We've been asked for a walk-behind cart that lays magnetic guide markers on airport pavement, for driverless buses and tow tractors to follow later. Today a crew does it on their knees during night closures. We'd build about two a year, each to order for one contractor, so aim for €70,000 apiece, with any one-off costs spread over just those two. One person walks behind it and wants to see what it's doing.

The markers are given: ferrite discs 100 mm across, 2 mm thick, 57 g, one every 2 m, four north poles to one south. For each one the cart sweeps a strip at least 350 mm wide, lays 12 ml of adhesive paste (about 100 Pa·s) and presses the disc on with at least 120 N. I want 200 markers per fill, two a minute, each within 10 mm of its planned place along a painted line. There's no power out there, so it brings its own: 100 V, 1.8 kW, for a six-hour closure. It also has to drive in and out of the workshop without exhaust.

It travels strapped on a truck, so keep it within 3.3 m long, 1.7 m wide, 1.7 m high and 600 kg ready to work. It should do 0.6 m/s, climb 5 % and cross 10 mm steps. It works outdoors on dry pavement only. If it dies on a taxiway, two people must be able to push it clear. Nobody should be able to reach moving parts from where they stand, and if it backs into the operator it has to stop without pinning them.

**Design reasoning**

## What one marker asks of the cart

Each cycle is the same: sweep, dose, fetch a disc, press it, drive 2 m. At two a minute there are 30 s for all of it. Dosing and pressing must hit the same spot, so the cart stands still for both.

I size the running gear for 526 kg, the summed weight of the loaded cart. My first budget was 460 kg. On a 5 % slope with 3 % rolling drag it needs 526 × 9.81 × 0.08 = 413 N.

## Four choices that set the layout

| Question | Taken | What loses, and why |
|---|---|---|
| How it moves | Two driven rear wheels, two front castors | Pushing by hand: 413 N is too much for one person. A steered axle: with a 1.3 m wheelbase and 40° lock it turns on about 1.55 m and needs another drive; two driven wheels turn the cart on the spot |
| How a disc leaves its stack | From the top, by vacuum | From the bottom: the disc would slide under 200 × 57 g × 9.81 m/s² = 112 N of others, besides their magnetic pull |
| Power for six hours | Two 1.8 kVA generators in parallel | One gives 18 A, but loads peak at 25 A. Batteries alone: 1.7 kW × 6 h = 10.2 kWh, or 17 of 15.5 kg, taking the cart to about 720 kg |
| Where the brush hangs | Ahead, floating on its own rollers | Fixed to the frame: the bristles press only 3 mm, so a 10 mm step under the castors lifts them clear |

Seen from the front, the glazed laying cabinet stands on the left half of a 1,400 × 2,000 mm deck. Air equipment stands on the right, with generators and controls behind. The batteries hang under the deck.

## Frame and running gear

The frame is 45 × 75 × 2.5 mm tube. If one side rail carried half the cart over the 1,302 mm from castor pivot to axle, it would see 2,580 N × 1.302 m / 8 = 420 N·m. At an 11 mm nut hole about 9,600 mm³ of section modulus remains: 44 MPa, against a yield strength of 235.

Each 230 mm drive wheel has a 400 W gearmotor giving 48 N·m. Two give 2 × 48 / 0.115 = 835 N against the 413 N needed. At 360°/s that is 0.72 m/s.

The 25 mm axle is stainless 420. Even with all the weight on the drive wheels, 2,580 N acts 61 mm outside the middle of the outer bearing's ring: 158 N·m, 103 MPa. This reverses at every turn, so fatigue under that ring, with the drive torque added, is still to be worked out. The gearhead rides on the axle and leans on a rubber bush, so tilt from welding doesn't strain it. At peak torque the bush takes 72 / 0.105 = 690 N.

The spring brakes hold 2 × 1.3 × 50 / 0.115 = 1,130 N. Reverse is limited to 0.25 m/s. With 80 ms to react, the cart stops in 35 mm on the level and 39 mm down a 5 % slope. From 0.3 m/s it would need 51 mm on that slope, which leaves too little for worn brakes. The rear bumper still gives 60 mm after it switches. One hand lever releases both brakes for pushing, and letting go sets them again.

## Parting discs that cling

A magazine lifts its stack until the top disc's underside is 0.8 mm above a 3 mm stainless lip. The pad slides that disc 45 mm sideways while the lip blocks the next one over 0.9 mm of its edge, below the lip's 0.3 mm chamfer. The pad's six 16 mm ports at 0.6 bar hold 72 N.

Flipped discs would repel in a stack, so one magazine holds north and the other south. At four to one, 200 north discs serve 250 markers. The south magazine is then larger than it needs to be, but both share every part.

## Slides, press and nozzle

| Motion | Needed | Available |
|---|---|---|
| Traverse, 400 mm | about 20 N for 20 kg at 1 m/s², plus shearing the disc free | 180 N, 300 mm/s |
| Lift, 660 mm | 69 N head weight; 83 N upward while pressing | 180 N, 400 mm/s, braked |
| Press, 50 mm | 120 N | 25 mm bore at 3.1 bar: 152 N |
| Magazine, 400 mm | 112 N plus platform | 250 N, self-locking screw |
| Nozzle dip, 70 mm | 10 N | 300 N; lock holds 350 N without air |

Both slides use 16 × 10 ball screws and size 15 rails, in two lengths, with the same blocks and supports, which serves the price. The pad face reaches from 690 mm above the road to 20 mm below it, and a ball swivel gives it 5° of tilt. The nozzle arm swings 90° over the same spot and then parks over a cup.

## Finding the place

A camera looks at the painted line 1,090 mm ahead of the laying spot, and a measuring wheel counts the 2 m. The camera's boom is 20 × 3 mm steel tube. About 1.4 kg at 860 mm and the tube's own 1.1 kg give 17 N·m, 28 MPa and 3 mm of sag. Aluminium would sag more than twice as far.

## Pieces at two carts a year

No piece needs a die or mould of its own.

| Pieces | Material | Process | What it asks of the shape |
|---|---|---|---|
| Frame rails, column | S235 | sawn tube, drilled, welded | square cuts |
| Deck, trays, boxes, hood | S235, mostly 2 mm | laser, brake | open flanges, relieved corners |
| Drive and castor plates | S235, 10–12 mm | laser, tapped | flat outlines |
| Handle | S235 tube | mandrel bending | one 80 mm radius |
| Base, bridge, mast, head, magazine plates | 6061-T6 | sawn or laser-cut, milled | rail seats cut in one set-up |
| Cabinet posts and rails | 6063-T6 | sawn slotted profile | end threads in the core |
| Door frames | 6063-T6 | mitre-sawn, welded | one tube size |
| Panes, doors, roof, skirts | PC, 5 mm | routed | flat, with room to grow |
| Axles | stainless 420 | sawn, keyed, ground | one diameter |
| Spacers, pins, guide rods | stainless 303 | turned or sawn | plain cylinders |
| Bearing sleeves, lips | stainless 304 | sawn pipe, laser | flat faces |
| Chain trough and guide, shoes, visor | 5052-H32 | laser, brake | flat or folded |
| Camera boom | 42CrMo4 | sawn tube | straight |
| Pad facing | silicone | laser | flat |
| Polarity board | FR4 | etched, placed | flat |

Motors, screws, rails, bearings, wheels, pneumatics, generators and control gear are bought.

## Leads, hoses and the stop circuit

Two energy chains of 75 mm bend radius serve the slides. Stop buttons, door switches, bumper and the joystick's enabling switch go straight to a safety relay, not through the controller. An open door takes torque off slides and wheels and dumps the air. Two 12 V, 50 Ah batteries drive the wheels, so the cart moves with its generators off.

## Assembly and service

The chassis is welded and painted, then gets its wheels. Bridge, slides and magazines are built on a bench and lowered onto the deck. Air and adhesive units, cabinet, battery box, sweeper, generators and controls follow. Batteries come out singly through a side hatch. The sweeper rolls out forward for a new brush.

## Check against the brief

| Target | Verdict |
|---|---|
| 3.3 × 1.7 × 1.7 m | Met: 2.97 × 1.46 × 1.52 m over visor, bumper, door pull and operator's box. Truck straps pass round the side rails through four deck slots; their forces are to be worked out to EN 12195-1 |
| 600 kg | Met: 526 kg by sum; to be weighed |
| 200 markers a fill | Met: 250 at four to one |
| Two a minute | To be tested: moves, dose and 2 m of travel add up to about 13 s, but cold paste refills the valve more slowly than its estimated 8 s |
| Within 10 mm | Not shown: the measuring wheel's error adds up, and 10 mm over a fill's 500 m is 0.002 %. The cart needs reference marks along the line or a position fix, neither in the model yet; the buyer must say how the places are given |
| 350 mm swept | Met: 388 mm over the bristles |
| 12 ml of paste | To be tested; the valve is rated for it |
| 120 N | Met: 152 N, which leaves 32 N for the cylinder's friction |
| 100 V, 1.8 kW | To be tested: 15 A of steady loads plus 200 W of servos is about 1.7 kW; the 25 A peaks need both generators |
| Six hours | To be tested; refuelling will be needed, with both engines stopped and cool, and that pause must fit into the closure; how often is to be worked out from the maker's fuel consumption |
| Workshop without exhaust | Met: 1 km on the level takes about 43 Wh at the wheels, of 1,200 stored |
| 0.6 m/s, 5 % | Met: 0.72 m/s, 835 N against 413 N |
| 10 mm steps | Missed from a standstill: the dirt bin clears 14 mm, but castors with half the weight need 2,580 × 0.484 = 1,250 N, the motors' whole peak, and the rear wheels' drag adds 77 N. With the sweeper latched up, so that its brush clears the marker just laid, the cart must back off and take a run long enough for the castors to swing round, to be tested: at 0.6 m/s it carries 95 J, and the lift takes 26 J. To climb from rest, each gearmotor's peak must rise from 72 to over 76 N·m, or the castors must be larger |
| Outdoors, dry pavement | To be tested; the battery box is open on top, so everything in it is sealed |
| Two people push it | Missed if it dies while pressing: lift brake and rod lock keep the pad on the road, so a hand release for them must be added. Otherwise to be tested: about 155 N on the level, plus gearbox drag |
| No reach to moving parts | Missed for anyone who bends down: the cabinet's doors are switched, and panes close the 93 mm under its rear rails, with 8 mm holes and a 12 mm slot for hoses and leads, but the space under the deck is open. Before release, guards hung from the frame must fence off the laying spot, with their gap to the road worked out from ISO 13857 and the 10 mm steps |
| No pinning in reverse | To be tested: down a 5 % slope, 20 + 19 = 39 mm of the bumper's 60 by calculation, which leaves 21 mm for worn brakes |
| Clear view | Met at the laying spot, by camera: the panes are clear, but control box and generators hide part of the cabinet from behind. A small camera on the cabinet's right wall, 776 mm over the road, shows the spot on the operator's touch panel. At the module base's top, 337 mm up, its line to the disc's rear edge runs 100 × 337 / 776 = 43 mm behind that edge, and the base begins at 62 mm. Nozzle arm and head cover the spot while they work, and the rest of the cabinet stays partly hidden; whether that is enough is an open question to the buyer |
| €70,000 | Not costed; shared slide parts, stock sections and bought units serve it. Quotes, and one-off costs halved over two carts, must be added up before release |

Weak spots: the dirt bin holds only about a litre, and the force that parts two discs is still unmeasured. Trials must settle how often the bin is emptied, and whether the pad's grip exceeds that force. The model still lacks the guards round the laying spot, a position reference along the line, and the hand release for lift brake and rod lock.

design.py (build123d, millimetres) builds the pieces and their assembly, and ends with product, the parts list, where each made piece names the folder of its shop programs. Its other words: bodies: what moves as one, the first standing still; joins: how the copies of a body hold; joints: a tree, each at 0 in the pose drawn; stops: copies that meet at the end of a range; loops: pins that close a linkage; couples: gears, screws, belts and cables; rolls: how it runs on the floor; cables: drawn only; order: each copy with the way it comes from, and how far; show: about six seconds of the product at work; along: threaded on before the wire is fixed; yearly: how many are made in a year; spec: the ratings, loads, sizes and flows of such a product; drives: what moves each axis; tools: tool points with their payload. Part 1 of 7:

FILE: design.py
"""Walk-behind cart that sweeps airport pavement, doses adhesive and presses magnetic guidance markers on it. It travels toward -y."""

import math
from functools import cache

from build123d import *


UP, DOWN, RIGHT, LEFT, BACK, FRONT = (0, 0, 1), (0, 0, -1), (1, 0, 0), (-1, 0, 0), (0, 1, 0), (0, -1, 0)
SIDES = (-1, 1)
CUT = Mode.SUBTRACT
PITCH = {3: 0.5, 4: 0.7, 5: 0.8, 6: 1, 8: 1.25, 10: 1.5, 12: 1.75}  # ISO metric coarse
CLEAR = {3: 3.4, 4: 4.5, 5: 5.5, 6: 6.6, 8: 9, 10: 11, 12: 13.5}  # ISO 273 medium
SINK = {4: 8, 5: 10, 6: 11, 8: 15}  # counterbores for ISO 4762 heads
SHEET, PLATE, THICK_PLATE, SLAB = 2, 4, 6, 10  # steel thicknesses
SMALL_CLINCH_HOLE, CLINCH_HOLE, RIVET_HOLE, RIVET_HEAD = 5.4, 8.7, 11, 1.5  # for M4 and M6 clinch nuts, and M8 rivet nuts
BUTTON_HOLE = 22.3  # IEC 60947-5-1 panel hole
GROMMET_HOLE, GLAND_HOLE = 40, 20.5  # the gland is M20
LEAD_IN = 0.5
EDGE_BREAK = 0.3  # where a hand meets a piece that is too large for the tumbler; sheet and tube are brushed by hand
DOWEL_D, DOWEL_L = 10, 30  # ISO 2338

# Chassis
WIDTH, LENGTH, DECK = 1400, 2000, 322
TUBE_W, TUBE_H, TUBE_WALL, TUBE_R = 45, 75, 2.5, 5
UNDER = DECK - SHEET - TUBE_H
TUBE_Z = UNDER + TUBE_H / 2
INNER = WIDTH / 2 - TUBE_W
CROSS_Y = (67.5, 492.5, 1007.5, 1312.5, 1587.5, 1812.5, 1977.5)  # cross rails behind the first
HORN_X = 330
NOTCH_X = -140
DECK_WINDOW = (-470, 100, 150, 468)  # for mast, head, magazines and swing actuator
POST_SEAT = (45, 405)  # left and front edge of the deck's corner in that window, on which the side post stands
DECK_GROMMETS = [(-200, 1130), (270, 780)]  # for leads, and for hoses, which hang clear of the battery box's flange
CORD_GROMMET, CORD_HOLE = (-288, 1755), 20  # for the brake releases' cables
BUMPER_L, BUMPER_H, BUMPER_DEEP, BUMPER_RAIL, BUMPER_BASE, BUMPER_SCREWS = 1300, 53, 100, 14, 4, (-550, 0, 550)  # safety bumper on the rear rail
LASHING_X, LASHING_Y, LASHING_SLOT = 651, (270, 1752), (60, 6)  # transport straps pass round the side rails here
BEARER_W = 30
EYE_ROD, EYE_R, EYE_LEG = 10, 20, 40
EYE_X, EYE_REAR_Y = (365, 665), 1910
PLINTH_X, PLINTH_TOP, PLINTH_LIP, PLINTH_DRAIN = -645, 535, 30, (45, 14, 12)  # the drain by its place from the corner, and its diameter
TRAY_X, TRAY_W, TRAY_Y, TRAY_TOP = (-250, 415), 560, (1230, 1715), 381
TRAY_WINDOWS, TRAY_NUT_ROOM = [(-200, 200, -10, 80), (-200, 200, 205, 305)], 22
SHOE_L, SHOE_W, SHOE_SCREWS = 552, 40, (-264, 264)  # two flat bars under each generator
HITCH_W, HITCH_FRONT, HITCH_BACK, HITCH_Z, HITCH_FLANGE = 128, -165, -22, (194, 362), 47
LATCH_Z, HITCH_WINDOW, HITCH_WINDOW_Z = 219, 60, 315
SIDE_PLAY, SHIM_D = 2, 20  # what comes off the sweeper has this room at each side for welding and paint; shims fill it where screws clamp
CHEEK_X = HITCH_W / 2 - 2 * PLATE - SIDE_PLAY  # inner faces

# Running gear
CASTOR_X, CASTOR_Y, CASTOR_D, CASTOR_H, CASTOR_TRAIL = 475, 148, 200, 235, 55
CASTOR_HOLES = [(x, y) for x in (-52.5, 52.5) for y in (-40, 40)]
CASTOR_PLATE = (400, 690, 50, 215)
WHEEL_D, WHEEL_W, WHEEL_X, HUB_L, TREAD = 230, 60, 590, 70, 25  # the wheel comes off outward, 15 under the side rail
AXLE_Y, AXLE_Z = 1450, WHEEL_D / 2
AXLE_D, AXLE_PLAY, KEY_W, KEY_H, KEY_L, KEY_SEAT = 25, 0.02, 8, 7, 50, 4  # DIN 6885 A
DRIVE_T, INNER_PLATE_X, OUTER_PLATE_X, DRIVE_NOSE = 12, 390, 510, 140  # plates by their outer faces
UCF_L, UCF_FLANGE, UCF_GRUB = 35.8, 14, 30.8  # UCF205
UCF_HOLES = [(u, v) for u in (-35, 35) for v in (-35, 35)]
UCF_TURNED = [(49.5, 0), (0, 49.5), (-49.5, 0), (0, -49.5)]
GEARHEAD_T, GEARHEAD_OFFSET = 76, 105
GEARHEAD_HOLES = [(u, v) for u in (-42.4, 42.4) for v in (-42.4, 42.4)]
TORQUE_R, TORQUE_GAP, TORQUE_BUSH, TORQUE_EAR = 105, 6, 24, 22  # the gearhead rides on the axle, and leans on a rubber bush
GEARHEAD_X = INNER_PLATE_X - 2 * DRIVE_T - TORQUE_GAP
MOTOR_L, BRAKE_AT, BRAKE_R, RELEASE_L, RELEASE = 167, 114, 45, 62, 12  # from the gearhead's back; the release lever's length and swing
BRAKE_X, RELEASE_SWITCH, SHEATH_STOP = GEARHEAD_X - GEARHEAD_T - BRAKE_AT, 14, (22, 28)  # the switch that reports a released brake, and the cable's stop inboard of the lever
AXLE_X = (GEARHEAD_X - GEARHEAD_T + 1, WHEEL_X + HUB_L / 2 - 1)
KEY_X = (GEARHEAD_X - GEARHEAD_T / 2, WHEEL_X)
SPACER_D, SPACER_L = 33, WHEEL_X - HUB_L / 2 - OUTER_PLATE_X - UCF_L
UCF_RING, HOLLOW_SHORT = 1.7, 1  # how far the bearing's ring and the hollow shaft end behind their housings' faces
GEARHEAD_SPACER_L = INNER_PLATE_X + UCF_RING - GEARHEAD_X + HOLLOW_SHORT
SLEEVE_D, SLEEVE_WALL = 33.7, 4
SLEEVE_L = OUTER_PLATE_X - INNER_PLATE_X - UCF_L + UCF_RING  # from one bearing's ring to the other's
ODOMETER_X, ODOMETER_Y, ODOMETER_Z = 460, 1635, 210
ODOMETER_D, ODOMETER_REACH, ODOMETER_HOLES = 96, 215, (-28, 28)

# Battery box; the batteries lie on their sides, and are drawn out one by one through the hatch in its outer wall
BATTERY_X, BATTERY_W, BATTERY_Y, BATTERY_Z, BATTERY_FLANGE = 490, 310, (320, 1205), 78, 45
BATTERY_FLOOR, BATTERY_RIM = BATTERY_Z + SHEET, UNDER - RIVET_HEAD
BATTERY_BOLTS = [(BATTERY_X + s * 185, y) for s in SIDES for y in CROSS_Y[1:3]]
CELL_L, CELL_W, CELL_H, CELLS_X, CELLS_Y = 210, 229, 138, 460, 750  # size 22NF
CELLS = [(CELLS_X, CELLS_Y + s * CELL_W / 2) for s in SIDES]
STRAP_W, STRAP_T, STRAP_SLOT = 25, 1.5, (29, 4)
CELL_STOP, CELL_STOP_W, CELL_PLAY = 28, 8, 0.5  # four corners stand round the pair
HATCH_OPENING, HATCH_SILL, HATCH_L, HATCH_Z = 468, 96, 528, (84, 236)
HATCH_SCREWS = [(CELLS_Y + u, z) for u in (-250, 250) for z in (110, 205)]
FLOOR_UNITS = {"Charger": [(490, 385)], "Wheel drive": [(415, 1115), (565, 1115)], "Main contactor": [(420, 1010)], "Main fuse": [(590, 1010)]}
FLOOR_SCREWS = [(x + s * 25, y) for places in FLOOR_UNITS.values() for x, y in places for s in SIDES]
ISOLATOR_X, ISOLATOR_Z, ISOLATOR_D, ISOLATOR_DEEP = 590, 185, 44, 56  # in the rear end; its key is reached from the right, ahead of the wheel
ISOLATOR_FLANGE, ISOLATOR_SCREWS, ISOLATOR_STUDS, KEY_TURN = 8, (-30, 30), (-12, 12), 90

# Sweeper; it trails from the hitch on two parallel links, and rides on its own rollers
HOOD_W, HOOD_TOP, HOOD_REAR, HOOD_HEM, HOOD_FLAT, HOOD_R, HOOD_ANGLE, HOOD_LIP = 500, 165, 80, 30, -45, 250, 62, 10
HOOD_CABLE, HOOD_HOLE = (-225, 10), 13
BRUSH_D, BRUSH_L, BRUSH_Y, DRUM_D, COLLAR_D, COLLAR_L = 150, 420, -25, 64, 84, 15
BRISTLE_BEND, BRUSH_WEAR = 3, 10  # how far the bristles are pressed on the road, and how far the brush can be set down
ROLLER_D, ROLLER_W, ROLLER_Y = 80, 19.5, -235
ROLLER_Z = ROLLER_D / 2
LINK_L, LINK_W, LINK_T, LINK_SLOPE, LINK_Y, LINK_Z, LINK_SPACER = 100, 85, 25, 10, -135, (262, 340), 10  # by the front pins
FLOAT = (-15, 50)  # how far the sweeper can sink and rise; it is latched 2 under the top
LINK_ANGLES = [math.degrees(math.asin(rise / LINK_L - math.sin(math.radians(LINK_SLOPE)))) for rise in FLOAT]
FRONT_PINS = [(LINK_Y, z) for z in LINK_Z]
HITCH_SCREW = (LINK_Y, 234)  # under the pins, a third screw on each side holds the hitch plate near its latch
REAR_PINS = [tuple(Vector(p) + Vector(LINK_L, 0).rotate(Axis.Z, -LINK_SLOPE))[:2] for p in FRONT_PINS]
PIN_D, PIN_THREAD = 12, 14
STOP_PIN = tuple(Vector(FRONT_PINS[1]) + Vector(0.4 * LINK_L, -(LINK_T + PIN_D) / 2).rotate(Axis.Z, LINK_ANGLES[0]))[:2]  # the upper link lands on it
HANGER_X, HANGER_Z, HANGER_NOSE, HANGER_BACK, HANGER_EYE, HANGER_FOOT = 44, HOOD_TOP + THICK_PLATE, -134, 40, 17, (200, 117)
LATCH_PIN, LATCH_TRAVEL, LATCH_THREAD, LATCH_BAR_W = 8, 8, 26, 30  # index plunger M16 x 1.5
LATCH_BAR_Z = LATCH_Z + LATCH_PIN / 2 + 2 - FLOAT[1]
BIN_LINE = [(-222, 45), (-192, 15), (-140, 15), (-117, 38), (-95, 16)]  # the dirt bin's underside: skid, floor, crest and ramp
BIN_W, BIN_TOP, BIN_SCREWS, BIN_LIP = HOOD_W - 2 * PLATE - 2 * SIDE_PLAY, 66, [(-176, 52), (-126, 52)], (18, 22)  # the lip's lap on the ramp, and its free part
BIN_HOLE, BIN_PIN = 7, 16  # the bin hangs on the shanks of four thumb screws, which are tight in the sweeper's sides
BRUSH_AXLE = HOOD_W - 2 * SIDE_PLAY

# Bridge and slides
BASE_T, BASE = 15, (-630, 65, 50, 560)
BASE_TOP = DECK + BASE_T
BASE_WINDOW = (-470, 150, 402)  # left, front and rear edge; it is open to the right
BASE_SCREWS = [(-520, 100), (-350, 100), (-200, 100), (-35, 100), (-590, 330), (-590, 538), (-300, 538), (30, 538)]
BASE_POCKETS, BASE_STUD, MAST_STUD_Z = [(-560, -330, 472, 525), (-270, -130, 472, 525)], (-100, 530), 740  # earth studs, each on bare metal
BAR_W, BAR_T = 60, 40
POST_X, POST_Y, BRIDGE_TOP = (-585, -455, 35), 110, 1055
POST_T, POST_SCREWS = BAR_T - 1, (-16, 16)  # the rear face is skimmed flat
LOAD_BUTTON_Z = 760  # on the motor post, just inside the front door
BEAM_H, BEAM_T, BEAM_LEFT, BEAM_RIGHT, BEAM_Z = 90, 20, (-615, -680), 80, (495, 1010)
BEAM_SCREWS, BEAM_DOWEL = (-30, 30), (18, 30)
RAIL_W, RAIL_PITCH, RAIL_GRIP, SEAT, SEAT_W, BLOCK_H, BLOCK_PITCH = 15, 60, 9.7, 1, 15.2, 28, 63  # profile rail 15
BLOCK_HOLES = [(u, v) for u in (-13, 13) for v in (-13, 13)]
TRAVERSE, HEAD_X = (-390, 10), -90  # the marker line is x = 0
TRAVERSE_RAIL, TRAVERSE_MID = 530, sum(TRAVERSE) / 2
SCREW_D, SCREW_LEAD, SCREW_H, NUT_D, NUT_L, NUT_FLANGE, BUFFER_T, OVERRUN = 16, 10, 25, 28, 57, 10, 12, 2  # ball screw 16 x 10
NUT_HOLES = [(u, v) for u in (-13.4, 13.4) for v in (-13.4, 13.4)]
END_ROOM = BUFFER_T + OVERRUN
NUT_SEAT, HOUSING_L, HOUSING_H, HOUSING_BACK = -26, 40, 60, 21
HOUSING_HOLES = [(NUT_SEAT + HOUSING_L / 2 + u, v) for u in (-11, 11) for v in (-22, 22)]
TRAVERSE_Z = 915
TRAVERSE_START = TRAVERSE[0] + NUT_SEAT - NUT_FLANGE - END_ROOM
TRAVERSE_THREAD = TRAVERSE[1] - TRAVERSE[0] + NUT_L + 2 * END_ROOM
SUPPORT_L, SUPPORT_GRIP = 80, 20
SUPPORT_HOLES = [(u, v) for u in (-19, 19) for v in (-10, -35)]  # across and along the screw
TAIL_HOLES, TAIL_T = (-23, 23), 20
CLIP_D, CLIP_T, CLIP_GROOVE = 9.6, 1, (8, 9.15)  # DIN 471 on the BF12 journal; the groove by its flanks, from the shoulder
MOTOR_HOLES = [(-16.3, -16.3), (16.3, 16.3)]  # 40 mm servo flange, circle 46
MAST_W, MAST_T, MAST_Z = 114, 13, (252, 1205)
MAST_Y = POST_Y + BEAM_T - SEAT + BLOCK_H
MAST_BACK = MAST_Y + MAST_T
LIFT, LIFT_RAIL, LIFT_GAUGE = 660, 800, 74
CARRIAGE_Z, CARRIAGE_H, CARRIAGE_T, TONGUE_W, TONGUE_BACK = 1022, 126, 33, 38, 21
CARRIAGE_Y = MAST_BACK - SEAT + BLOCK_H
LIFT_MID = CARRIAGE_Z - LIFT / 2
LIFT_START = CARRIAGE_Z + CARRIAGE_H / 2 + END_ROOM
LIFT_THREAD = LIFT + CARRIAGE_H + NUT_FLANGE + 2 * END_ROOM
TRAVERSE_SENSORS, LIFT_SENSORS, SENSOR_OFFSET = (-405, -15), (370, 1075), 13  # they report the end zones; the absolute encoders set the limits
SENSOR_PROUD = (1.8, 2.5)  # set to 1.5 from the traverse blocks and from the lift carriage
JUNCTION_HOLES = (-42, 42)
ANCHOR_X, ANCHOR_Z, MAST_JUNCTIONS, JUNCTION_T = -80, 1040, (645, 1190), 44  # by their screws

# Energy chains, 20 high and 26 wide, R75; each is fixed at the middle of its stroke
CHAIN_H, CHAIN_W, CHAIN_R, CHAIN_SPARE = 20, 26, 75, 20
CONNECTOR_L, CONNECTOR_GRIP, CONNECTOR_HOLES = 50, 6, (-15, 15)
TRAVERSE_CHAIN_Y, TRAVERSE_CHAIN_Z = MAST_Y - JUNCTION_T - CHAIN_W / 2, BRIDGE_TOP + SHEET + CHAIN_W / 2  # its lower run
TROUGH_X, TROUGH_H, TROUGH_SCREWS = (-470, -160), 25, [(x, POST_Y + 11) for x in (-420, -310, -200)]
LIFT_CHAIN_X, LIFT_CHAIN_Y, LIFT_CHAIN_Z = -(MAST_W + CHAIN_W) / 2, CARRIAGE_Y + 10, CARRIAGE_Z + CONNECTOR_HOLES[1]  # its moving end
CHAIN_GUIDE_X, CHAIN_GUIDE_Z, CHAIN_GUIDE_SCREWS = LIFT_CHAIN_X - 2 * CHAIN_R - CHAIN_W / 2, (680, 1100), (760, 850, 1060)

# Head
ARM_Y, ARM_Z = CARRIAGE_Y + CARRIAGE_T, (780, 1070)
ARM_HOLES = [(u, v) for u in (-10, 10) for v in (-35, 35)]
HEAD_Y = ARM_Y + BAR_T + 20
PAD_Z, PAD_D, PAD_T, FACING_D, FACING_T = 690, 100, 15, 96, 5
PORT_R, PORT_D, PORTS, CHANNEL_W, CHANNEL_DEEP = 32, 16, 6, 6, 2
PAD_TOP = PAD_Z + FACING_T + PAD_T
SWIVEL_H, SWIVEL_BALL, TILT, PRESS = 40, 15, 5, 50
CYLINDER_Z = PAD_TOP + SWIVEL_H
CYLINDER_HOLES = [(u, v) for u in (-17, 17) for v in (45, 93)]
EJECTOR_Z, EJECTOR_HOLES, HEAD_BOX_Z, HEAD_BOX_HOLES = 915, (-15, 15), 1010, (-22, 22)
BOARD_L, BOARD_W, BOARD_T, BOARD_Y, BOARD_HOLES, BOARD_LIFT = 48, 26, 1.6, 29, (-19.5, 19.5), 3
BOARD_PLUG = (0, 8.5)

# Magazines
MARKER_D, MARKER_T, MARKERS = 100, 2, 200
MAGAZINE_X, MAGAZINE_BORE, FEED = (-240, -390), 101.5, MARKERS * MARKER_T
GUIDE_D, GUIDES, EAR_R = 12, [(-36, 96), (36, 96)], 11  # the platform runs on two rods behind its screw; three more cage the stack
CAGE = [(round((MAGAZINE_BORE + GUIDE_D) / 2 * math.cos(math.radians(a)), 2), round((MAGAZINE_BORE + GUIDE_D) / 2 * math.sin(math.radians(a)), 2)) for a in (30, 150, 270)]
RODS = CAGE + GUIDES
FEED_Y, FEED_D, FEED_LEAD, FEED_NUT_D, FEED_FLANGE_D, FEED_RECESS = 82, 12, 2, 18, 36, 10
FEED_NUT_HOLES = [(-13.5, 0), (13.5, 0)]
NEMA_23, NEMA_PILOT = [(u, v) for u in (-23.57, 23.57) for v in (-23.57, 23.57)], 38.1
FOOT_Z, FOOT_T, FOOT_PLATE, FOOT_CORNER, BUSH_D = 197, 10, (-452, -178, 222, 399), 40, 14  # the cut corner lets the castor swivel
PLATFORM_Z, PLATFORM_T, TABLE_D, TABLE_H = 210, 50, 76, 18  # its bushes stand 42 apart, half as far as the stack from the screw
STACK_Z = PLATFORM_Z + PLATFORM_T + TABLE_H
CROWN_Z, CROWN_T, CROWN, CROWN_BORE, CROWN_LEAD_IN = 662, 12, (-508, -152, 222, 438), 102, 1.5
CROWN_TOP = CROWN_Z + CROWN_T
PILLAR_D, PILLARS = 25, [(-490, 240), (-490, 420), (-315, 420), (-170, 420)]
LIP_T, LIP, LIP_SCREWS, LIP_BORE, LIP_EDGE = 3, (-62, 62, -67, 30), [(-30, -59), (30, -59)], 103, 0.3
EYE_AWAY, EYE_ANGLE, EYE_T, EYE_HOLES = 95, 50, 11, (-12.7, 12.7)  # the stack sensor looks at the stack's axis
PICK_CLEAR, SHEAR = 0.8, 45  # the top disc stands so far over the lip, and is slid sideways before it is lifted
PICK_Z = CROWN_TOP + LIP_T + PICK_CLEAR + MARKER_T  # the feed runs on to here by a taught step, after the top disc has cut the sensor's beam

# Nozzle
SWING_R, SWING, DIP = 150, 90, 70  # it swings over the spot, and dips to 24 over the road
SWING_Y = HEAD_Y + SWING_R
SWING_HOLES = [(u, v) for u in (-18, 18) for v in (-18, 18)]
SWING_SHAFT, BARREL_D, BARREL_H, VALVE_D, BLOW_R = 10, 36, 85, 27, 105
ACTUATOR_W, ACTUATOR_H, LOCK_T, LOCK_REACH, LOCK_SUNK = 50, 70, 12, 75, 4.5  # the shaft lock lies under the actuator, with its spring pack on the left
NOZZLE_Z, NOZZLE_T, NOZZLE_W, SLIT, SLIT_END, NOZZLE_ENDS, NOZZLE_CLAMPS = 226, 12, 40, 4, 30, (-24, 183), (-15, 174)
HOSE_ANGLE, HOSE_Z, HOSE_RUN_IN = 140, 205, 80  # the valve's inlet is turned this far from the arm's line, toward the pivot, so that its hose needs little slack
CUP_D, CUP_Z, DRIP_W, DRIP_TOP, DRIP_SCREW_Z, DRIP_SCREWS = 60, 84, 84, 135, 120, (-25, 25)

# Cabinet
PROFILE, SLOT_W, SLOT_LIP, SLOT_DEEP, SLOT_ROOM, SLOT_FLOOR, CORE_D = 30, 6.2, 3, 9.2, 16.4, 6.4, 5
HALF = PROFILE / 2
KEY_HOLE, END_THREAD = 5.5, 20
PANE_T, PANE_LAP, PANE_PAD = 5, 8.5, 2  # a foam pad on its top edge holds each pane down and lets it grow
LEFT_X, DOOR_X, MID_X, RIGHT_X = -700, -192, -162, 85
FRONT_Y, SIDE_Y, LEFT_Y, REAR_Y = 15, (440, 790), 535, 1055
ROOF = 1305
TOP_Z, WAIST_Z, SILL_Z, LOW_Z, STEP_Z = ROOF - HALF, 942, PLINTH_TOP + HALF, 430, 575  # rails by their middles
BUSH_SLEEVE, BUSH_FLANGE = 8, 1.5
ROOF_HOLE = BUSH_SLEEVE + 2  # leaves the roof room to grow
ROOF_SCREWS = [(x, FRONT_Y) for x in (LEFT_X, DOOR_X, MID_X, RIGHT_X)] + [(x, REAR_Y) for x in (LEFT_X, RIGHT_X)]
DOOR_GAP, DOOR_EDGE, HINGE_PIN, HINGE_HOLES, HINGE_LEAF = 0.5, 2, 16, (-15, 15), 6
STILE, STILE_WALL, STILE_IN, STILE_NUT_HOLE, TAPE_W, TAPE_T = 20, 1.5, 4, 9, 19, 1
STILE_X, STILE_Z = -DOOR_EDGE - STILE_IN - STILE / 2, DOOR_GAP + PANE_T + TAPE_T + STILE / 2  # the hinge stile's middle, from the pin and from the cabinet's face
HINGE_OUT = STILE_Z + STILE / 2 + RIVET_HEAD + HINGE_LEAF / 2
PULL_H, PULL_FOOT = 40, 6.7  # the pull reaches over the frame
FRONT_DOOR = dict(width=533, z=(540, 1303), hinges=(670, 1200))
SIDE_DOOR = dict(width=419, z=(932, 1303), hinges=(1000, 1235))
LEFT_DOOR, LEFT_CATCH_Z = FRONT_DOOR | dict(width=515), 940  # to the adhesive pot
FRONT_CATCH_X, SIDE_CATCH_Z, CATCH_HOLES, CATCH_IN, STRIKE_T = -400, 1160, (-14, 14), 10, 5
SKIRTS, SKIRT_END, HOSE_WINDOW = ((MID_X - 10, RIGHT_X + HALF), (0, SIDE_Y[0] + HALF)), 60, (742, 422, 36, 36)
LEAD_HOLE, LEAD_HOLES, LEAD_SLOT, POT_HOSE = 8, [(-119, 360.5), (-110, 345)], (-70, 65, 12), (841, 404)  # in the panes under the low rear rails; the slot by its ends and height
SPOT_CAMERA_Z, SPOT_CAMERA_SCREWS = 800, (-31, 31)  # on the front side post; the screws' heads pass the lens
DUCT_Z, DUCT_SCREWS, DISTRIBUTOR_Z, DISTRIBUTOR_SCREWS = (600, 1110), (650, 1060), 1200, (-55, 55)
BEACON, BEACON_HOLES, CABLE_HOLE = (-165, 130), (-22, 22), 10
BOOM_D, BOOM_WALL, BOOM_BORE, BOOM_Y, BOOM_Z = 20, 3, 20.4, (-830, 165), 1380
BOOM_POST_Y, BOOM_POST_L, BOOM_FOOT_L, BOOM_FOOT_T, BOOM_SCREWS, BOOM_GRUBS = 85, 50, 100, 12, (-38, 38), (-13, 13)
CAMERA_Y, CAMERA_CLAMP, CAMERA_Z, CAMERA_SCREWS = -800, (60, 50), (1364, 1436), (-21, 21)
VISOR_L, VISOR_LEFT, VISOR_RIGHT, VISOR_SLOPE, VISOR_DROP = 130, -60, 98, (40, 70), (38, 34)

# Air and adhesive
BOX_X, BOX_Y, BOX_TOP = (375, 635), (625, 1185), 663  # side box by its posts' middles
BOX_LOW, BOX_HIGH = DECK + HALF, BOX_TOP - HALF
BOX_SLOT = (822, 366, 124, 75)  # hose window: y, z, length, height
COMPRESSOR, COMPRESSOR_FEET = (168, 585), [(u, v) for u in (-56, 56) for v in (-45, 110)]
RECEIVER, RECEIVER_D, RECEIVER_Z, RECEIVER_FEET = (250, 1020), 210, 500, [(u, v) for u in (-50, 50) for v in (-190, 190)]
DRAIN_Y, DRAIN_HOLE = -55, 16  # the receiver drains through the deck
POT, POT_FEET = (-300, 780), [(-118, 0), (118, 0), (0, 118)]
SERVICE, STAND_W, STAND_TOP, STAND_FOOT, STAND_SCREWS, SERVICE_Z = (505, 700), 190, 620, 50, (-70, 70), 580
VALVES, VALVE_FEET, VALVE_STATIONS = (520, 815), [(0, -50), (0, 66)], (-30, -14, 2, 18, 34)
DISCHARGE_HOSE, ADHESIVE_HOSE = 10, 18  # braided PTFE hoses DN 6 and DN 13, over the braid

# Power and controls
GENERATOR_L, GENERATOR_W, GENERATOR_H, GENERATOR_Y, GENERATOR_RED = 509, 290, 440, 1380, 175
GENERATOR_SHIFT = (70, 30)  # the left one's filler is clear of the control box, and a hand reaches the right one's switch behind the receiver
GENERATOR_TURN = (0, 180)  # both exhausts blow outboard; the left starter is pulled to the rear, the right one to the front
GENERATOR_FEET = [(u, v) for u in (-190, 190) for v in (-105, 105)]
GENERATOR_COVER_SCREW, GENERATOR_SWITCH = (-45, 270), (120, 115)
LID_LIP, LID_EDGE, LID_CORNER, LID_RELIEF = 24, 15, 30, 1
LID_RIM, LID_PLAY, SEAL_W, SEAL_T = 14, 2, 22, 3
CONTROL, CONTROL_AT = (400, 455, 280), (-82, REAR_Y + HALF, 840)  # width, height, depth; middle of the back's lower edge
CONTROL_SCREWS = [(x - CONTROL_AT[0], z) for x in (MID_X, RIGHT_X) for z in (25, 410)]
VENT_Z, VENT_SLOTS, VENT = (197.5, 372.5), (-17.5, 17.5), (150, 6)
LOUVRE, LOUVRE_H, LOUVRE_SCREWS = (190, 66), 11, (-87, 87)
ENTRY_Y, ENTRY, ENTRY_SCREWS, ENTRY_ROWS = 141, (326, 46), (-176, 176), (-11, 11)
# Control gear on the box's back: width, height, depth and the places of its copies
GEAR = {"Terminal block": ((84, 60, 60), [(-122, 110)]), "Contactor": ((45, 75, 85), [(-45, 120)]), "Stepper drive": ((30, 110, 75), [(18, 130), (56, 130)]),
        "Servo drive": ((40, 150, 110), [(100, 140), (144, 140)]), "Power supply": ((60, 125, 110), [(-140, 310)]), "Safety relay": ((66, 100, 110), [(-60, 305)]),
        "Controller": ((150, 90, 85), [(50, 305)]), "Gyro": ((36, 40, 30), [(116, 400)]),
        "Changeover module": ((50, 40, 70), [(-10, 400)]), "Circuit protector": ((60, 40, 70), [(56, 400)]), "Battery converter": ((40, 125, 110), [(147, 312)])}
GEAR_EAR, EARTH_STUDS, LUG_T = 8, ((-140, 195), (30, 90)), 0.8  # one stud in the control box, one in the inlet box
EARTH_SCREW_L, BOND_SCREW_L, LOCK_WASHER_D, LOCK_WASHER_T = 8, 10, 9, 1  # a conical washer, DIN 6796, keeps each earth lug pressed
LID_STUD, DECK_STUD = (-20, 70), (-166, 1150)  # earth studs of their lids and of the chassis, each on bare metal
COLUMN_X, COLUMN_Y, COLUMN, COLUMN_WALL, COLUMN_R = 495, 1817, (175, 125), 3, 6
COLUMN_FOOT, COLUMN_SCREWS = (195, 186), [(COLUMN_X + u, COLUMN_Y + v) for u in (-70, 70) for v in (-78, 78)]
COLUMN_ENTRY_Z, COLUMN_HOLE, PASSAGE = 375, 25, 34
OPERATOR, OPERATOR_AT = (320, 420, 135), (485, 1750, 1095)
SCREEN_Z, SCREEN, SCREEN_HOLES = 280, (190, 140), [(u, v) for u in (-104, 104) for v in (-60, 60)]
LID_HINGE_Z, LID_HINGE_D, LID_HINGE_L, LID_HINGE_PIN, LID_HINGE_OUT = (50, 370), 10, 40, 15, 5.5  # on the right edge; they carry the lid while its screws are out
OPERATOR_BUTTONS, OPERATOR_STOP = [(-20, 100), (30, 100), (80, 100)], (-95, 100)
INLET, INLET_AT = (125, 370, 95), (COLUMN_X + COLUMN[0] / 2, COLUMN_Y, 480)
INLET_PASSAGE_Z, INLET_ENTRY_Y, BREAKER, BREAKER_Z, BREAKER_WINDOW, WINDOW_SCREWS = 290, 52, (54, 90, 70), 170, (60, 70), (-44, 44)
INLET_GLANDS = [(u, INLET_ENTRY_Y) for u in (-28, 28)]  # one for each generator
HANDLE_D, HANDLE_WALL, HANDLE_R, HANDLE_X, HANDLE_KNEE, HANDLE_RAKE, HANDLE_Z = 32, 2, 80, 335, 740, 40, 955
HANDLE_Y = CROSS_Y[5]
HANDLE_BACK = HANDLE_Y + (HANDLE_Z - HANDLE_KNEE) * math.tan(math.radians(HANDLE_RAKE))
HANDLE_FOOT, HANDLE_SCREWS = (60, 110), [(s * HANDLE_X, HANDLE_Y + v) for s in SIDES for v in (-42, 42)]
CONSOLE_Y, CONSOLE_Z, CONSOLE_KEY_X, CONSOLE_STOP_X, CONSOLE_STICK_X = (1840, 1930), (835, 915), -280, -220, -120  # controls
LEVER_X, LEVER_DROP, LEVER_L, LEVER_W, LEVER_T, LEVER_REST = -225, 40, 128, 12, 8, 22  # the brake release's hand lever hangs under the bar
LEVER_SWING, NIPPLE_R, LEVER_CABLES, LEVER_SCREWS, LEVER_EAR = 30, 25, (-3.5, 3.5), (-26, 26), 8  # it draws two Bowden cables by 13, one for each brake
NIPPLE = Vector(0, -NIPPLE_R).rotate(Axis.Z, -LEVER_SWING / 2) + Vector(0, -LEVER_DROP)  # at rest, along and under the bar

# Where the deck carries M6 clinch nuts, by what is screwed there
DECK_NUTS = {"Base screw": BASE_SCREWS,
             "Compressor screw": [(COMPRESSOR[0] + u, COMPRESSOR[1] + v) for u, v in COMPRESSOR_FEET],
             "Receiver screw, thread lock": [(RECEIVER[0] + u, RECEIVER[1] + v) for u, v in RECEIVER_FEET],
             "Pot screw, thread lock": [(POT[0] + u, POT[1] + v) for u, v in POT_FEET],
             "Stand screw, thread lock": [(SERVICE[0] + u, SERVICE[1] + STAND_FOOT - 18) for u in STAND_SCREWS],
             "Valve screw": [(VALVES[0] + u, VALVES[1] + v) for u, v in VALVE_FEET]}
DECK_POSTS = [(MID_X, FRONT_Y), (RIGHT_X, REAR_Y), *[(RIGHT_X, y) for y in SIDE_Y], (MID_X, REAR_Y)]
BOX_POSTS = [(x, y) for x in BOX_X for y in BOX_Y]


# ---------------------------------------------------------------- features that many pieces share
def at(x, y, z, up=UP, along=None):
    """A place whose z points along up and whose x points along along."""
    return Location(Plane((x, y, z), x_dir=along or (BACK if up[0] else RIGHT), z_dir=up))


def block(x0, x1, y0, y1, z0, z1, mode=Mode.ADD):
    with Locations(((x0 + x1) / 2, (y0 + y1) / 2, (z0 + z1) / 2)):
        Box(abs(x1 - x0), abs(y1 - y0), abs(z1 - z0), mode=mode)


def peg(d, length, *points, up=UP):
    """Round bosses that rise from the points."""
    with Locations(*[at(*p, up) for p in points]):
        Cylinder(d / 2, length, align=(Align.CENTER, Align.CENTER, Align.MIN))


def hole(d, depth, *points, up=UP):
    """Holes that enter at the points, on a face that looks along up."""
    with Locations(*[at(*p, up) for p in points]):
        Cylinder(d / 2, depth, align=(Align.CENTER, Align.CENTER, Align.MAX), mode=CUT)


def tapped(d, depth, *points, up=UP):
    """Blind threads; the core hole runs three pitches deeper."""
    hole(d, depth, *points, up=up)
    hole(round(d - PITCH[d], 1), depth + 3 * PITCH[d], *points, up=up)


def counterbored(d, sunk, depth, *points, up=UP):
    hole(SINK[d], sunk, *points, up=up)
    hole(CLEAR[d], depth, *points, up=up)


def panel(x0, x1, y0, y1, r=0, mode=Mode.ADD):
    """A rectangle in the open sketch, by its edges."""
    with Locations(((x0 + x1) / 2, (y0 + y1) / 2)):
        RectangleRounded(x1 - x0, y1 - y0, r, mode=mode) if r else Rectangle(x1 - x0, y1 - y0, mode=mode)


def circles(d, *points, mode=CUT):
    with Locations(*points):
        Circle(d / 2, mode=mode)


def folded(points, t=SHEET, radii=None):
    """Section of bent sheet: the points run along one face, with the metal on their left. The inside radius is t unless given."""
    near = [Vector(*p) for p in points]
    normals = [(b - a).normalized().rotate(Axis.Z, 90) for a, b in zip(near, near[1:])]
    far = [near[0] + normals[0] * t, *[p + (m + n) * (t / (1 + m.dot(n))) for p, m, n in zip(near[1:], normals, normals[1:])], near[-1] + normals[-1] * t]
    with BuildSketch() as section:
        Polygon(*[(p.X, p.Y) for p in near + far[::-1]], align=None)
        for p, q, m, n, r in zip(near[1:], far[1:], normals, normals[1:], radii or [t] * len(near)):
            outside, inside = (p, q) if m.cross(n).Z > 0 else (q, p)
            fillet(section.vertices().sort_by_distance(outside)[0], r + t)
            fillet(section.vertices().sort_by_distance(inside)[0], r)
    return section.sketch


def break_edges(piece, size, t=SHEET):
    """Breaks a sheet piece's cut edges on both skins. Round holes stay sharp for their clinch nuts; with no size the piece is left as cut."""
    if size:
        skins = [face for face in piece.faces() if 2 * face.area > t * sum(edge.length for edge in face.edges())]
        rims = [edge for face in skins for edge in face.edges()]
        chamfer([edge for edge in rims if rims.count(edge) == 1 and not edge.is_closed], size)


def turned(*points):
    """A body of revolution about z from its (radius, z) outline."""
    with BuildPart() as body:
        with BuildSketch(Plane.XZ):
            Polygon(*points, align=None)
        revolve(axis=Axis.Z)
    return body.part


def rail_holes(length, middle=0):
    count = (length - 12) // RAIL_PITCH + 1
    return [middle + (k - (count - 1) / 2) * RAIL_PITCH for k in range(count)]


# ---------------------------------------------------------------- chassis weldment
def frame_tube(length, holes, d=RIVET_HOLE):
    with BuildPart() as tube:
        with BuildSketch(Plane.YZ):
            RectangleRounded(TUBE_W, TUBE_H, TUBE_R)
            RectangleRounded(TUBE_W - 2 * TUBE_WALL, TUBE_H - 2 * TUBE_WALL, TUBE_R - TUBE_WALL, mode=CUT)
        extrude(amount=length / 2, both=True)
        hole(d, TUBE_WALL, *[(x, y, -TUBE_H / 2) for x, y in holes], up=DOWN)
    return tube.part


def make_side_rail():
    return frame_tube(LENGTH - 2 * SHEET, [(y - LENGTH / 2, INNER + TUBE_W / 2 - x) for x, y in BATTERY_BOLTS[2:]])


def make_cross_rail():
    return frame_tube(2 * INNER, [(BATTERY_BOLTS[0][0], 0)])


def make_rear_rail():
    """A cross rail with rivet nuts for the bumper in its rear wall."""
    with BuildPart() as rail:
        add(make_cross_rail())
        hole(RIVET_HOLE, TUBE_WALL, *[(x, TUBE_W / 2, 0) for x in BUMPER_SCREWS], up=BACK)
        ends = rail.edges().group_by(Axis.X)
        chamfer(ends[0] + ends[-1], EDGE_BREAK)
    return rail.part


def make_horn():
    return frame_tube(INNER - HORN_X - SHEET, [(0, 0)])


def make_rail_cap():
    with BuildPart() as cap:
        with BuildSketch():
            RectangleRounded(TUBE_W, TUBE_H, TUBE_R)
        extrude(amount=SHEET)
    return cap.part


def make_deck(edge=EDGE_BREAK):
    with BuildPart() as deck:
        with BuildSketch():
            panel(-WIDTH / 2, WIDTH / 2, 0, LENGTH, SHEET)
            panel(NOTCH_X, HORN_X, -TUBE_W, TUBE_W, SHEET, CUT)
            panel(*DECK_WINDOW[:3], POST_SEAT[1], 10, CUT)
            panel(DECK_WINDOW[0], POST_SEAT[0], *DECK_WINDOW[2:], 10, CUT)
            with Locations(*[(s * LASHING_X, y) for s in SIDES for y in LASHING_Y]):
                SlotOverall(*LASHING_SLOT, rotation=90, mode=CUT)
            circles(DRAIN_HOLE, (RECEIVER[0], RECEIVER[1] + DRAIN_Y))
            circles(CLINCH_HOLE, *[p for places in DECK_NUTS.values() for p in places])
            circles(CLEAR[6], *DECK_POSTS, *BOX_POSTS)
            circles(CLEAR[8] + 2, *COLUMN_SCREWS, *HANDLE_SCREWS)
            circles(SMALL_CLINCH_HOLE, DECK_STUD)
            circles(GROMMET_HOLE, *DECK_GROMMETS)
            circles(CORD_HOLE, CORD_GROMMET)
        extrude(amount=SHEET)
        break_edges(deck, edge)
    return deck.part


def bearer(k):
    """Lies under the deck between two cross rails, and takes a screw of the handle or of the column."""
    start, end = CROSS_Y[4 + k] + TUBE_W / 2, CROSS_Y[5 + k] - TUBE_W / 2
    with BuildPart() as bar:
        with BuildSketch():
            panel(-BEARER_W / 2, BEARER_W / 2, start, end)
            circles(8, (0, HANDLE_SCREWS[k][1]), (0, COLUMN_SCREWS[k][1]))
        extrude(amount=SLAB)
    return bar.part


def make_long_bearer():
    return bearer(0)


def make_short_bearer():
    return bearer(1)


def make_corner_pad():
    """Carries the flag eye on the left front corner."""
    with BuildPart() as pad:
        with BuildSketch():
            RectangleRounded(TUBE_W - 2 * TUBE_R, TUBE_W - 2 * TUBE_R, 3)
            circles(8, (0, 0))
        extrude(amount=DRIVE_T)
    return pad.part


def make_castor_plate():
    x0, x1, y0, y1 = CASTOR_PLATE
    with BuildPart() as plate:
        with BuildSketch():
            panel(x0 - CASTOR_X, x1 - CASTOR_X, y0 - CASTOR_Y, y1 - CASTOR_Y, SLAB)
            circles(10, *CASTOR_HOLES)
        extrude(amount=SLAB / 2, both=True)
    return plate.part


def drive_plate(threads, window, key_holes=()):
    """Hangs between two cross rails; its origin is the axle."""
    half, top = (CROSS_Y[4] - CROSS_Y[3] - TUBE_W) / 2, DECK - SHEET - TUBE_R - AXLE_Z
    with BuildPart() as plate:
        with BuildSketch() as outline:
            Polygon((-DRIVE_NOSE / 2, -DRIVE_NOSE / 2), (DRIVE_NOSE / 2, -DRIVE_NOSE / 2), (half, top - TUBE_H), (half, top), (-half, top), (-half, top - TUBE_H), align=None)
            fillet(outline.vertices().group_by(Axis.Y)[0], DRIVE_T)
            circles(AXLE_D + 15, (0, 0))
            circles(10, *threads)
            panel(*window, DRIVE_T, CUT)
            if key_holes:
                circles(14, *key_holes)
        extrude(amount=-DRIVE_T)
    return plate.part


def make_inner_drive_plate():
    return drive_plate([*UCF_TURNED, (0, TORQUE_R)], (-80, 80, 130, 180))


def make_outer_drive_plate():
    return drive_plate(UCF_HOLES, (-70, 70, 80, 175), UCF_TURNED)  # the plain holes let a key reach the inner bearing's bolts


def make_odometer_plate():
    with BuildPart() as plate:
        with BuildSketch():
            panel(-30, 30, CROSS_Y[4] - ODOMETER_Y - 15, 45, SLAB)
            circles(6, *[(0, v) for v in ODOMETER_HOLES])
        extrude(amount=SLAB)
    return plate.part


def make_hitch_plate():
    """A cap over both cheeks, on shims, held by the front pins' screws and two more. Without it the sweeper rolls out forward."""
    half, back, (low, top) = HITCH_W / 2, HITCH_FRONT + HITCH_FLANGE, HITCH_Z
    with BuildPart() as plate:
        extrude(Plane.XY.offset(low) * folded([(-half, back), (-half, HITCH_FRONT), (half, HITCH_FRONT), (half, back)], PLATE), top - low, dir=UP)
        with BuildSketch(Plane.YZ):  # room for the raised hood
            Polygon((HITCH_FRONT + 3 * PLATE, low), (back, low), (back, LATCH_Z), align=None)
        extrude(amount=half, both=True, mode=CUT)
        with BuildSketch(Plane.XZ.offset(-HITCH_FRONT)):
            with Locations((0, HITCH_WINDOW_Z)):
                RectangleRounded(HITCH_WINDOW, HITCH_WINDOW, PLATE)
            circles(16.5, (0, LATCH_Z), mode=Mode.ADD)
        extrude(amount=-PLATE, mode=CUT)
        hole(CLEAR[6] + 0.4, HITCH_W, *[(half, y, z) for y, z in (*FRONT_PINS, HITCH_SCREW)], up=RIGHT)
    return plate.part


def make_hitch_cheek():
    with BuildPart() as cheek:
        with BuildSketch() as outline:
            panel(HITCH_FRONT + 2 * PLATE + 2, HITCH_BACK, HANGER_Z + FLOAT[1], HITCH_Z[1])
            panel(HITCH_BACK, TUBE_W, UNDER + TUBE_R, UNDER + TUBE_H - TUBE_R)
            fillet(outline.vertices().group_by(Axis.X)[1], PLATE)
            circles(CLEAR[6], *FRONT_PINS, STOP_PIN)
            circles(6, HITCH_SCREW)
        extrude(amount=PLATE / 2, both=True)
    return cheek.part


def make_tie_eye():
    """For a cover's ropes; for transport, straps go through the deck's slots and round the side rails."""
    with BuildPart() as eye:
        with BuildLine(Plane.XZ) as path:
            Line((-EYE_R, 0), (-EYE_R, -EYE_LEG))
            ThreePointArc((-EYE_R, -EYE_LEG), (0, -EYE_LEG - EYE_R), (EYE_R, -EYE_LEG))
            Line((EYE_R, -EYE_LEG), (EYE_R, 0))
        with BuildSketch():
            circles(EYE_ROD, (-EYE_R, 0), mode=Mode.ADD)
        sweep(path=path.wire())
    return eye.part


def make_plinth_wall(edge=EDGE_BREAK):
    """Front and rear wall; the front one carries the door post."""
    length, high = MID_X - HALF - PLINTH_X, PLINTH_TOP - DECK
    with BuildPart() as wall:
        extrude(Plane.YZ * folded([(PLINTH_LIP, high), (0, high), (0, 0)]), length / 2, both=True)
        hole(CLEAR[6], SHEET, *[(s * (length / 2 - HALF), HALF, high) for s in SIDES])
        hole(PLINTH_DRAIN[2], SHEET, (PLINTH_DRAIN[0] - length / 2, 0, PLINTH_DRAIN[1]), up=FRONT)
        break_edges(wall, edge)
    return wall.part


def make_plinth_side(edge=EDGE_BREAK):
    """Its flange points outward and carries the cabinet's left wall."""
    high, length = PLINTH_TOP - DECK, REAR_Y + HALF
    with BuildPart() as wall:
        extrude(Plane.XZ * folded([(0, 0), (0, high), (LEFT_X - HALF - PLINTH_X, high)]), length, dir=BACK)
        hole(CLEAR[6], SHEET, *[(LEFT_X - PLINTH_X, y, high) for y in (FRONT_Y, LEFT_Y, REAR_Y)])
        break_edges(wall, edge)
    return wall.part


def make_generator_tray(edge=EDGE_BREAK):
    high = TRAY_TOP - DECK
    with BuildPart() as tray:
        extrude(Plane.XZ.offset(GENERATOR_Y - TRAY_Y[0]) * folded([(TRAY_W / 2, 0), (TRAY_W / 2, high), (-TRAY_W / 2, high), (-TRAY_W / 2, 0)]), TRAY_Y[1] - TRAY_Y[0], dir=BACK)
        hole(TRAY_NUT_ROOM, SHEET, *[(u, v + shift, high) for u, v in GENERATOR_FEET for shift in GENERATOR_SHIFT])
        hole(CLINCH_HOLE, SHEET, *[(u, v + shift, high) for u in SHOE_SCREWS for _, v in GENERATOR_FEET[:2] for shift in GENERATOR_SHIFT])
        with BuildSketch(Plane.XY.offset(high)):
            for window in TRAY_WINDOWS:
                panel(*window, 15)
        extrude(amount=-SHEET, mode=CUT)
        break_edges(tray, edge)
    return tray.part


def make_generator_shoe(edge=EDGE_BREAK):
    """Stays on its generator, and is screwed to the tray from above."""
    with BuildPart() as shoe:
        with BuildSketch():
            RectangleRounded(SHOE_L, SHOE_W, 5)
            circles(CLEAR[8], *[(u, 0) for u, _ in GENERATOR_FEET[::2]])
            circles(CLEAR[6] + 1.4, *[(u, 0) for u in SHOE_SCREWS])
        extrude(amount=PLATE)
        break_edges(shoe, edge, PLATE)
    return shoe.part


# ---------------------------------------------------------------- axles, battery box, sweeper
def make_axle():
    length = AXLE_X[1] - AXLE_X[0]
    with BuildPart() as axle:
        peg(AXLE_D - AXLE_PLAY, length, (0, 0, 0))  # h7 for the bearing units and hubs
        chamfer(axle.edges().filter_by(GeomType.CIRCLE), 2 * LEAD_IN)
        tapped(8, 18, (0, 0, length))
        tapped(8, 18, (0, 0, 0), up=DOWN)
        with BuildSketch(Plane.YZ.offset(AXLE_D / 2 - KEY_SEAT)):
            with Locations(*[(0, x - AXLE_X[0]) for x in KEY_X]):
                SlotOverall(KEY_L, KEY_W, rotation=90)
        extrude(amount=KEY_SEAT, mode=CUT)
    return axle.part

def axle_spacer(length):
    with BuildPart() as spacer:
        peg(SPACER_D, length, (0, 0, 0))
        chamfer(spacer.edges().filter_by(GeomType.CIRCLE), LEAD_IN)
        hole(AXLE_D + 0.2, length, (0, 0, length))
    return spacer.part


def make_wheel_spacer():
    return axle_spacer(SPACER_L)


def make_gearhead_spacer():
    return axle_spacer(GEARHEAD_SPACER_L)


def make_bearing_sleeve():
    """Closes the stack between the axle's end screws, so that their pull goes past the balls. It is faced to suit the measured distance of its two plates."""
    with BuildPart() as sleeve:
        peg(SLEEVE_D, SLEEVE_L, (0, 0, 0))
        chamfer(sleeve.edges().filter_by(GeomType.CIRCLE), LEAD_IN)
        hole(SLEEVE_D - 2 * SLEEVE_WALL, SLEEVE_L, (0, 0, SLEEVE_L))
    return sleeve.part


def make_torque_arm():
    """Bolted to the gearhead; its origin is the axle. The bush takes 690 N at the peak torque."""
    half = GEARHEAD_HOLES[-1][0] + 12
    with BuildPart() as arm:
        with BuildSketch() as outline:
            Polygon((-half, -half), (half, -half), (half, half), (TORQUE_EAR, TORQUE_R + TORQUE_EAR), (-TORQUE_EAR, TORQUE_R + TORQUE_EAR), (-half, half), align=None)
            fillet(outline.vertices(), DRIVE_T)
            circles(2 * SPACER_D, (0, 0))
            circles(8, *GEARHEAD_HOLES)
            circles(TORQUE_BUSH, (0, TORQUE_R))  # H7 for the bush
        extrude(amount=DRIVE_T)
    return arm.part


def make_battery_box(edge=EDGE_BREAK):
    half, rim = BATTERY_W / 2, BATTERY_RIM - BATTERY_Z - SHEET
    with BuildPart() as box:
        extrude(Plane.XZ.offset(-BATTERY_Y[0]) * folded([(-half - BATTERY_FLANGE, rim), (-half, rim), (-half, 0), (half, 0), (half, rim), (half + BATTERY_FLANGE, rim)]),
                BATTERY_Y[1] - BATTERY_Y[0], dir=BACK)
        hole(CLEAR[8] + 1.5, SHEET, *[(x - BATTERY_X, y, rim + SHEET) for x, y in BATTERY_BOLTS])
        hole(CLEAR[4], SHEET, *[(x - BATTERY_X, y, SHEET) for x, y in FLOOR_SCREWS])
        block(half - SHEET, half + BATTERY_FLANGE, CELLS_Y - HATCH_OPENING / 2, CELLS_Y + HATCH_OPENING / 2, HATCH_SILL - BATTERY_Z, rim + SHEET, CUT)
        hole(CLINCH_HOLE, SHEET, *[(half, y, z - BATTERY_Z) for y, z in HATCH_SCREWS], up=RIGHT)
        with BuildSketch():
            with Locations(*[(x - BATTERY_X + s * (CELL_L + STRAP_T) / 2, y) for x, y in CELLS for s in SIDES]):
                SlotOverall(*STRAP_SLOT, rotation=90)
        extrude(amount=SHEET, mode=CUT)
        hole(CLINCH_HOLE, SHEET, *[(-half, SWING_Y + v, DRIP_SCREW_Z - BATTERY_Z) for v in DRIP_SCREWS], up=LEFT)
        break_edges(box, edge)
    return box.part


def make_battery_end():
    with BuildPart() as end:
        with BuildSketch() as outline:
            panel(SHEET - BATTERY_W / 2, BATTERY_W / 2 - SHEET, 0, BATTERY_RIM - BATTERY_FLOOR - 2 * SHEET)
            chamfer(outline.vertices().group_by(Axis.Y)[0], 2 * SHEET)  # the open corners drain the box
        extrude(amount=SHEET / 2, both=True)
    return end.part


def make_battery_rear_end():
    """Carries the isolator."""
    x, z = ISOLATOR_X - BATTERY_X, ISOLATOR_Z - BATTERY_FLOOR
    with BuildPart() as end:
        add(make_battery_end())
        hole(ISOLATOR_D + 1, SHEET, (x, z, SHEET / 2))
        hole(CLEAR[6], SHEET, *[(x + u, z, SHEET / 2) for u in ISOLATOR_SCREWS])
    return end.part


def make_battery_stop():
    """Its origin is the inside corner."""
    with BuildPart() as stop:
        with BuildSketch():
            panel(-CELL_STOP, CELL_STOP_W, -CELL_STOP, CELL_STOP_W, 3)
            panel(-CELL_STOP, 0, -CELL_STOP, 0, mode=CUT)
        extrude(amount=SLAB)
    return stop.part


def make_battery_hatch(edge=EDGE_BREAK):
    with BuildPart() as hatch:
        with BuildSketch():
            panel(CELLS_Y - HATCH_L / 2, CELLS_Y + HATCH_L / 2, *HATCH_Z, 5)
            circles(CLEAR[6] + 0.4, *HATCH_SCREWS)
        extrude(amount=SHEET)
        break_edges(hatch, edge)
    return hatch.part


def hood_line():
    """Outer face of the sweeper's hood, from the rear hem over the top to the nose."""
    reach, angle = HOOD_R * math.tan(math.radians(HOOD_ANGLE / 2)), math.radians(HOOD_ANGLE)
    return [(HOOD_REAR, HOOD_HEM), (HOOD_REAR, HOOD_TOP), (HOOD_FLAT - reach, HOOD_TOP),
            (HOOD_FLAT - reach - (reach + HOOD_LIP) * math.cos(angle), HOOD_TOP - (reach + HOOD_LIP) * math.sin(angle))]


def make_sweeper_hood(edge=EDGE_BREAK):
    with BuildPart() as hood:
        extrude(Plane.YZ * folded(hood_line(), radii=(SHEET, HOOD_R - SHEET)), HOOD_W / 2, both=True)
        hole(HOOD_HOLE, SHEET, (*HOOD_CABLE, HOOD_TOP))
        break_edges(hood, edge)
    return hood.part


def make_sweeper_side(edge=EDGE_BREAK):
    hem, corner, crown, nose = hood_line()
    with BuildPart() as side:
        with BuildSketch() as outline:
            Polygon((hem[0], nose[1]), corner, crown, nose, align=None)
            fillet(outline.vertices().sort_by_distance((*crown, 0))[0], HOOD_R)
            fillet(outline.vertices().group_by(Axis.X)[-1], 2 * SHEET)
            with Locations((BRUSH_Y, (BRUSH_D - BRUSH_WEAR) / 2)):
                SlotCenterToCenter(BRUSH_WEAR, CLEAR[8], rotation=90, mode=CUT)
            circles(6, *BIN_SCREWS, (ROLLER_Y, ROLLER_Z))
        extrude(amount=PLATE / 2, both=True)
        break_edges(side, edge, PLATE)
    return side.part


def make_hanger_foot():
    """Spreads the hangers' load over the hood's flat top."""
    with BuildPart() as foot:
        with BuildSketch():
            panel(-HANGER_FOOT[0] / 2, HANGER_FOOT[0] / 2, HOOD_FLAT, HOOD_FLAT + HANGER_FOOT[1], SLAB)
        extrude(amount=THICK_PLATE)
    return foot.part


def make_sweeper_hanger():
    (y, low), (_, high), nose = *REAR_PINS, HANGER_Z + 24
    with BuildPart() as hanger:
        with BuildSketch() as outline:
            Polygon((HANGER_NOSE, HANGER_Z), (HANGER_BACK, HANGER_Z), (HANGER_BACK, nose), (y + HANGER_EYE, (low + high) / 2), (y + HANGER_EYE, high + HANGER_EYE),
                    (y - HANGER_EYE, high + HANGER_EYE), (y - HANGER_EYE, low - SLAB), (HANGER_NOSE, nose), align=None)
            fillet(outline.vertices().filter_by_position(Axis.Y, nose - 1, high + PROFILE), SLAB)
            circles(CLEAR[6], *REAR_PINS)
        extrude(amount=PLATE / 2, both=True)
    return hanger.part


def make_latch_bar():
    """Lies between the hangers' noses. For travel the sweeper is lifted by hand, and the plunger springs in under this bar."""
    with BuildPart() as bar:
        with BuildSketch():
            panel(-HANGER_X, HANGER_X, HANGER_NOSE, HANGER_NOSE + LATCH_BAR_W)
        extrude(amount=THICK_PLATE)
    return bar.part


def make_sweeper_link():
    """Its origin is the middle of the front pin."""
    with BuildPart() as link:
        block(-LINK_W / 2, LINK_W / 2, -LINK_T / 2, LINK_L + LINK_T / 2, -LINK_T / 2, LINK_T / 2)
        hole(BUSH_D, LINK_W, *[(LINK_W / 2, y, 0) for y in (0, LINK_L)], up=RIGHT)  # H7 for a flanged bush at each end
    return link.part


def make_hitch_pin():
    return tapped_rod(PIN_D, 2 * CHEEK_X, 6, PIN_THREAD)
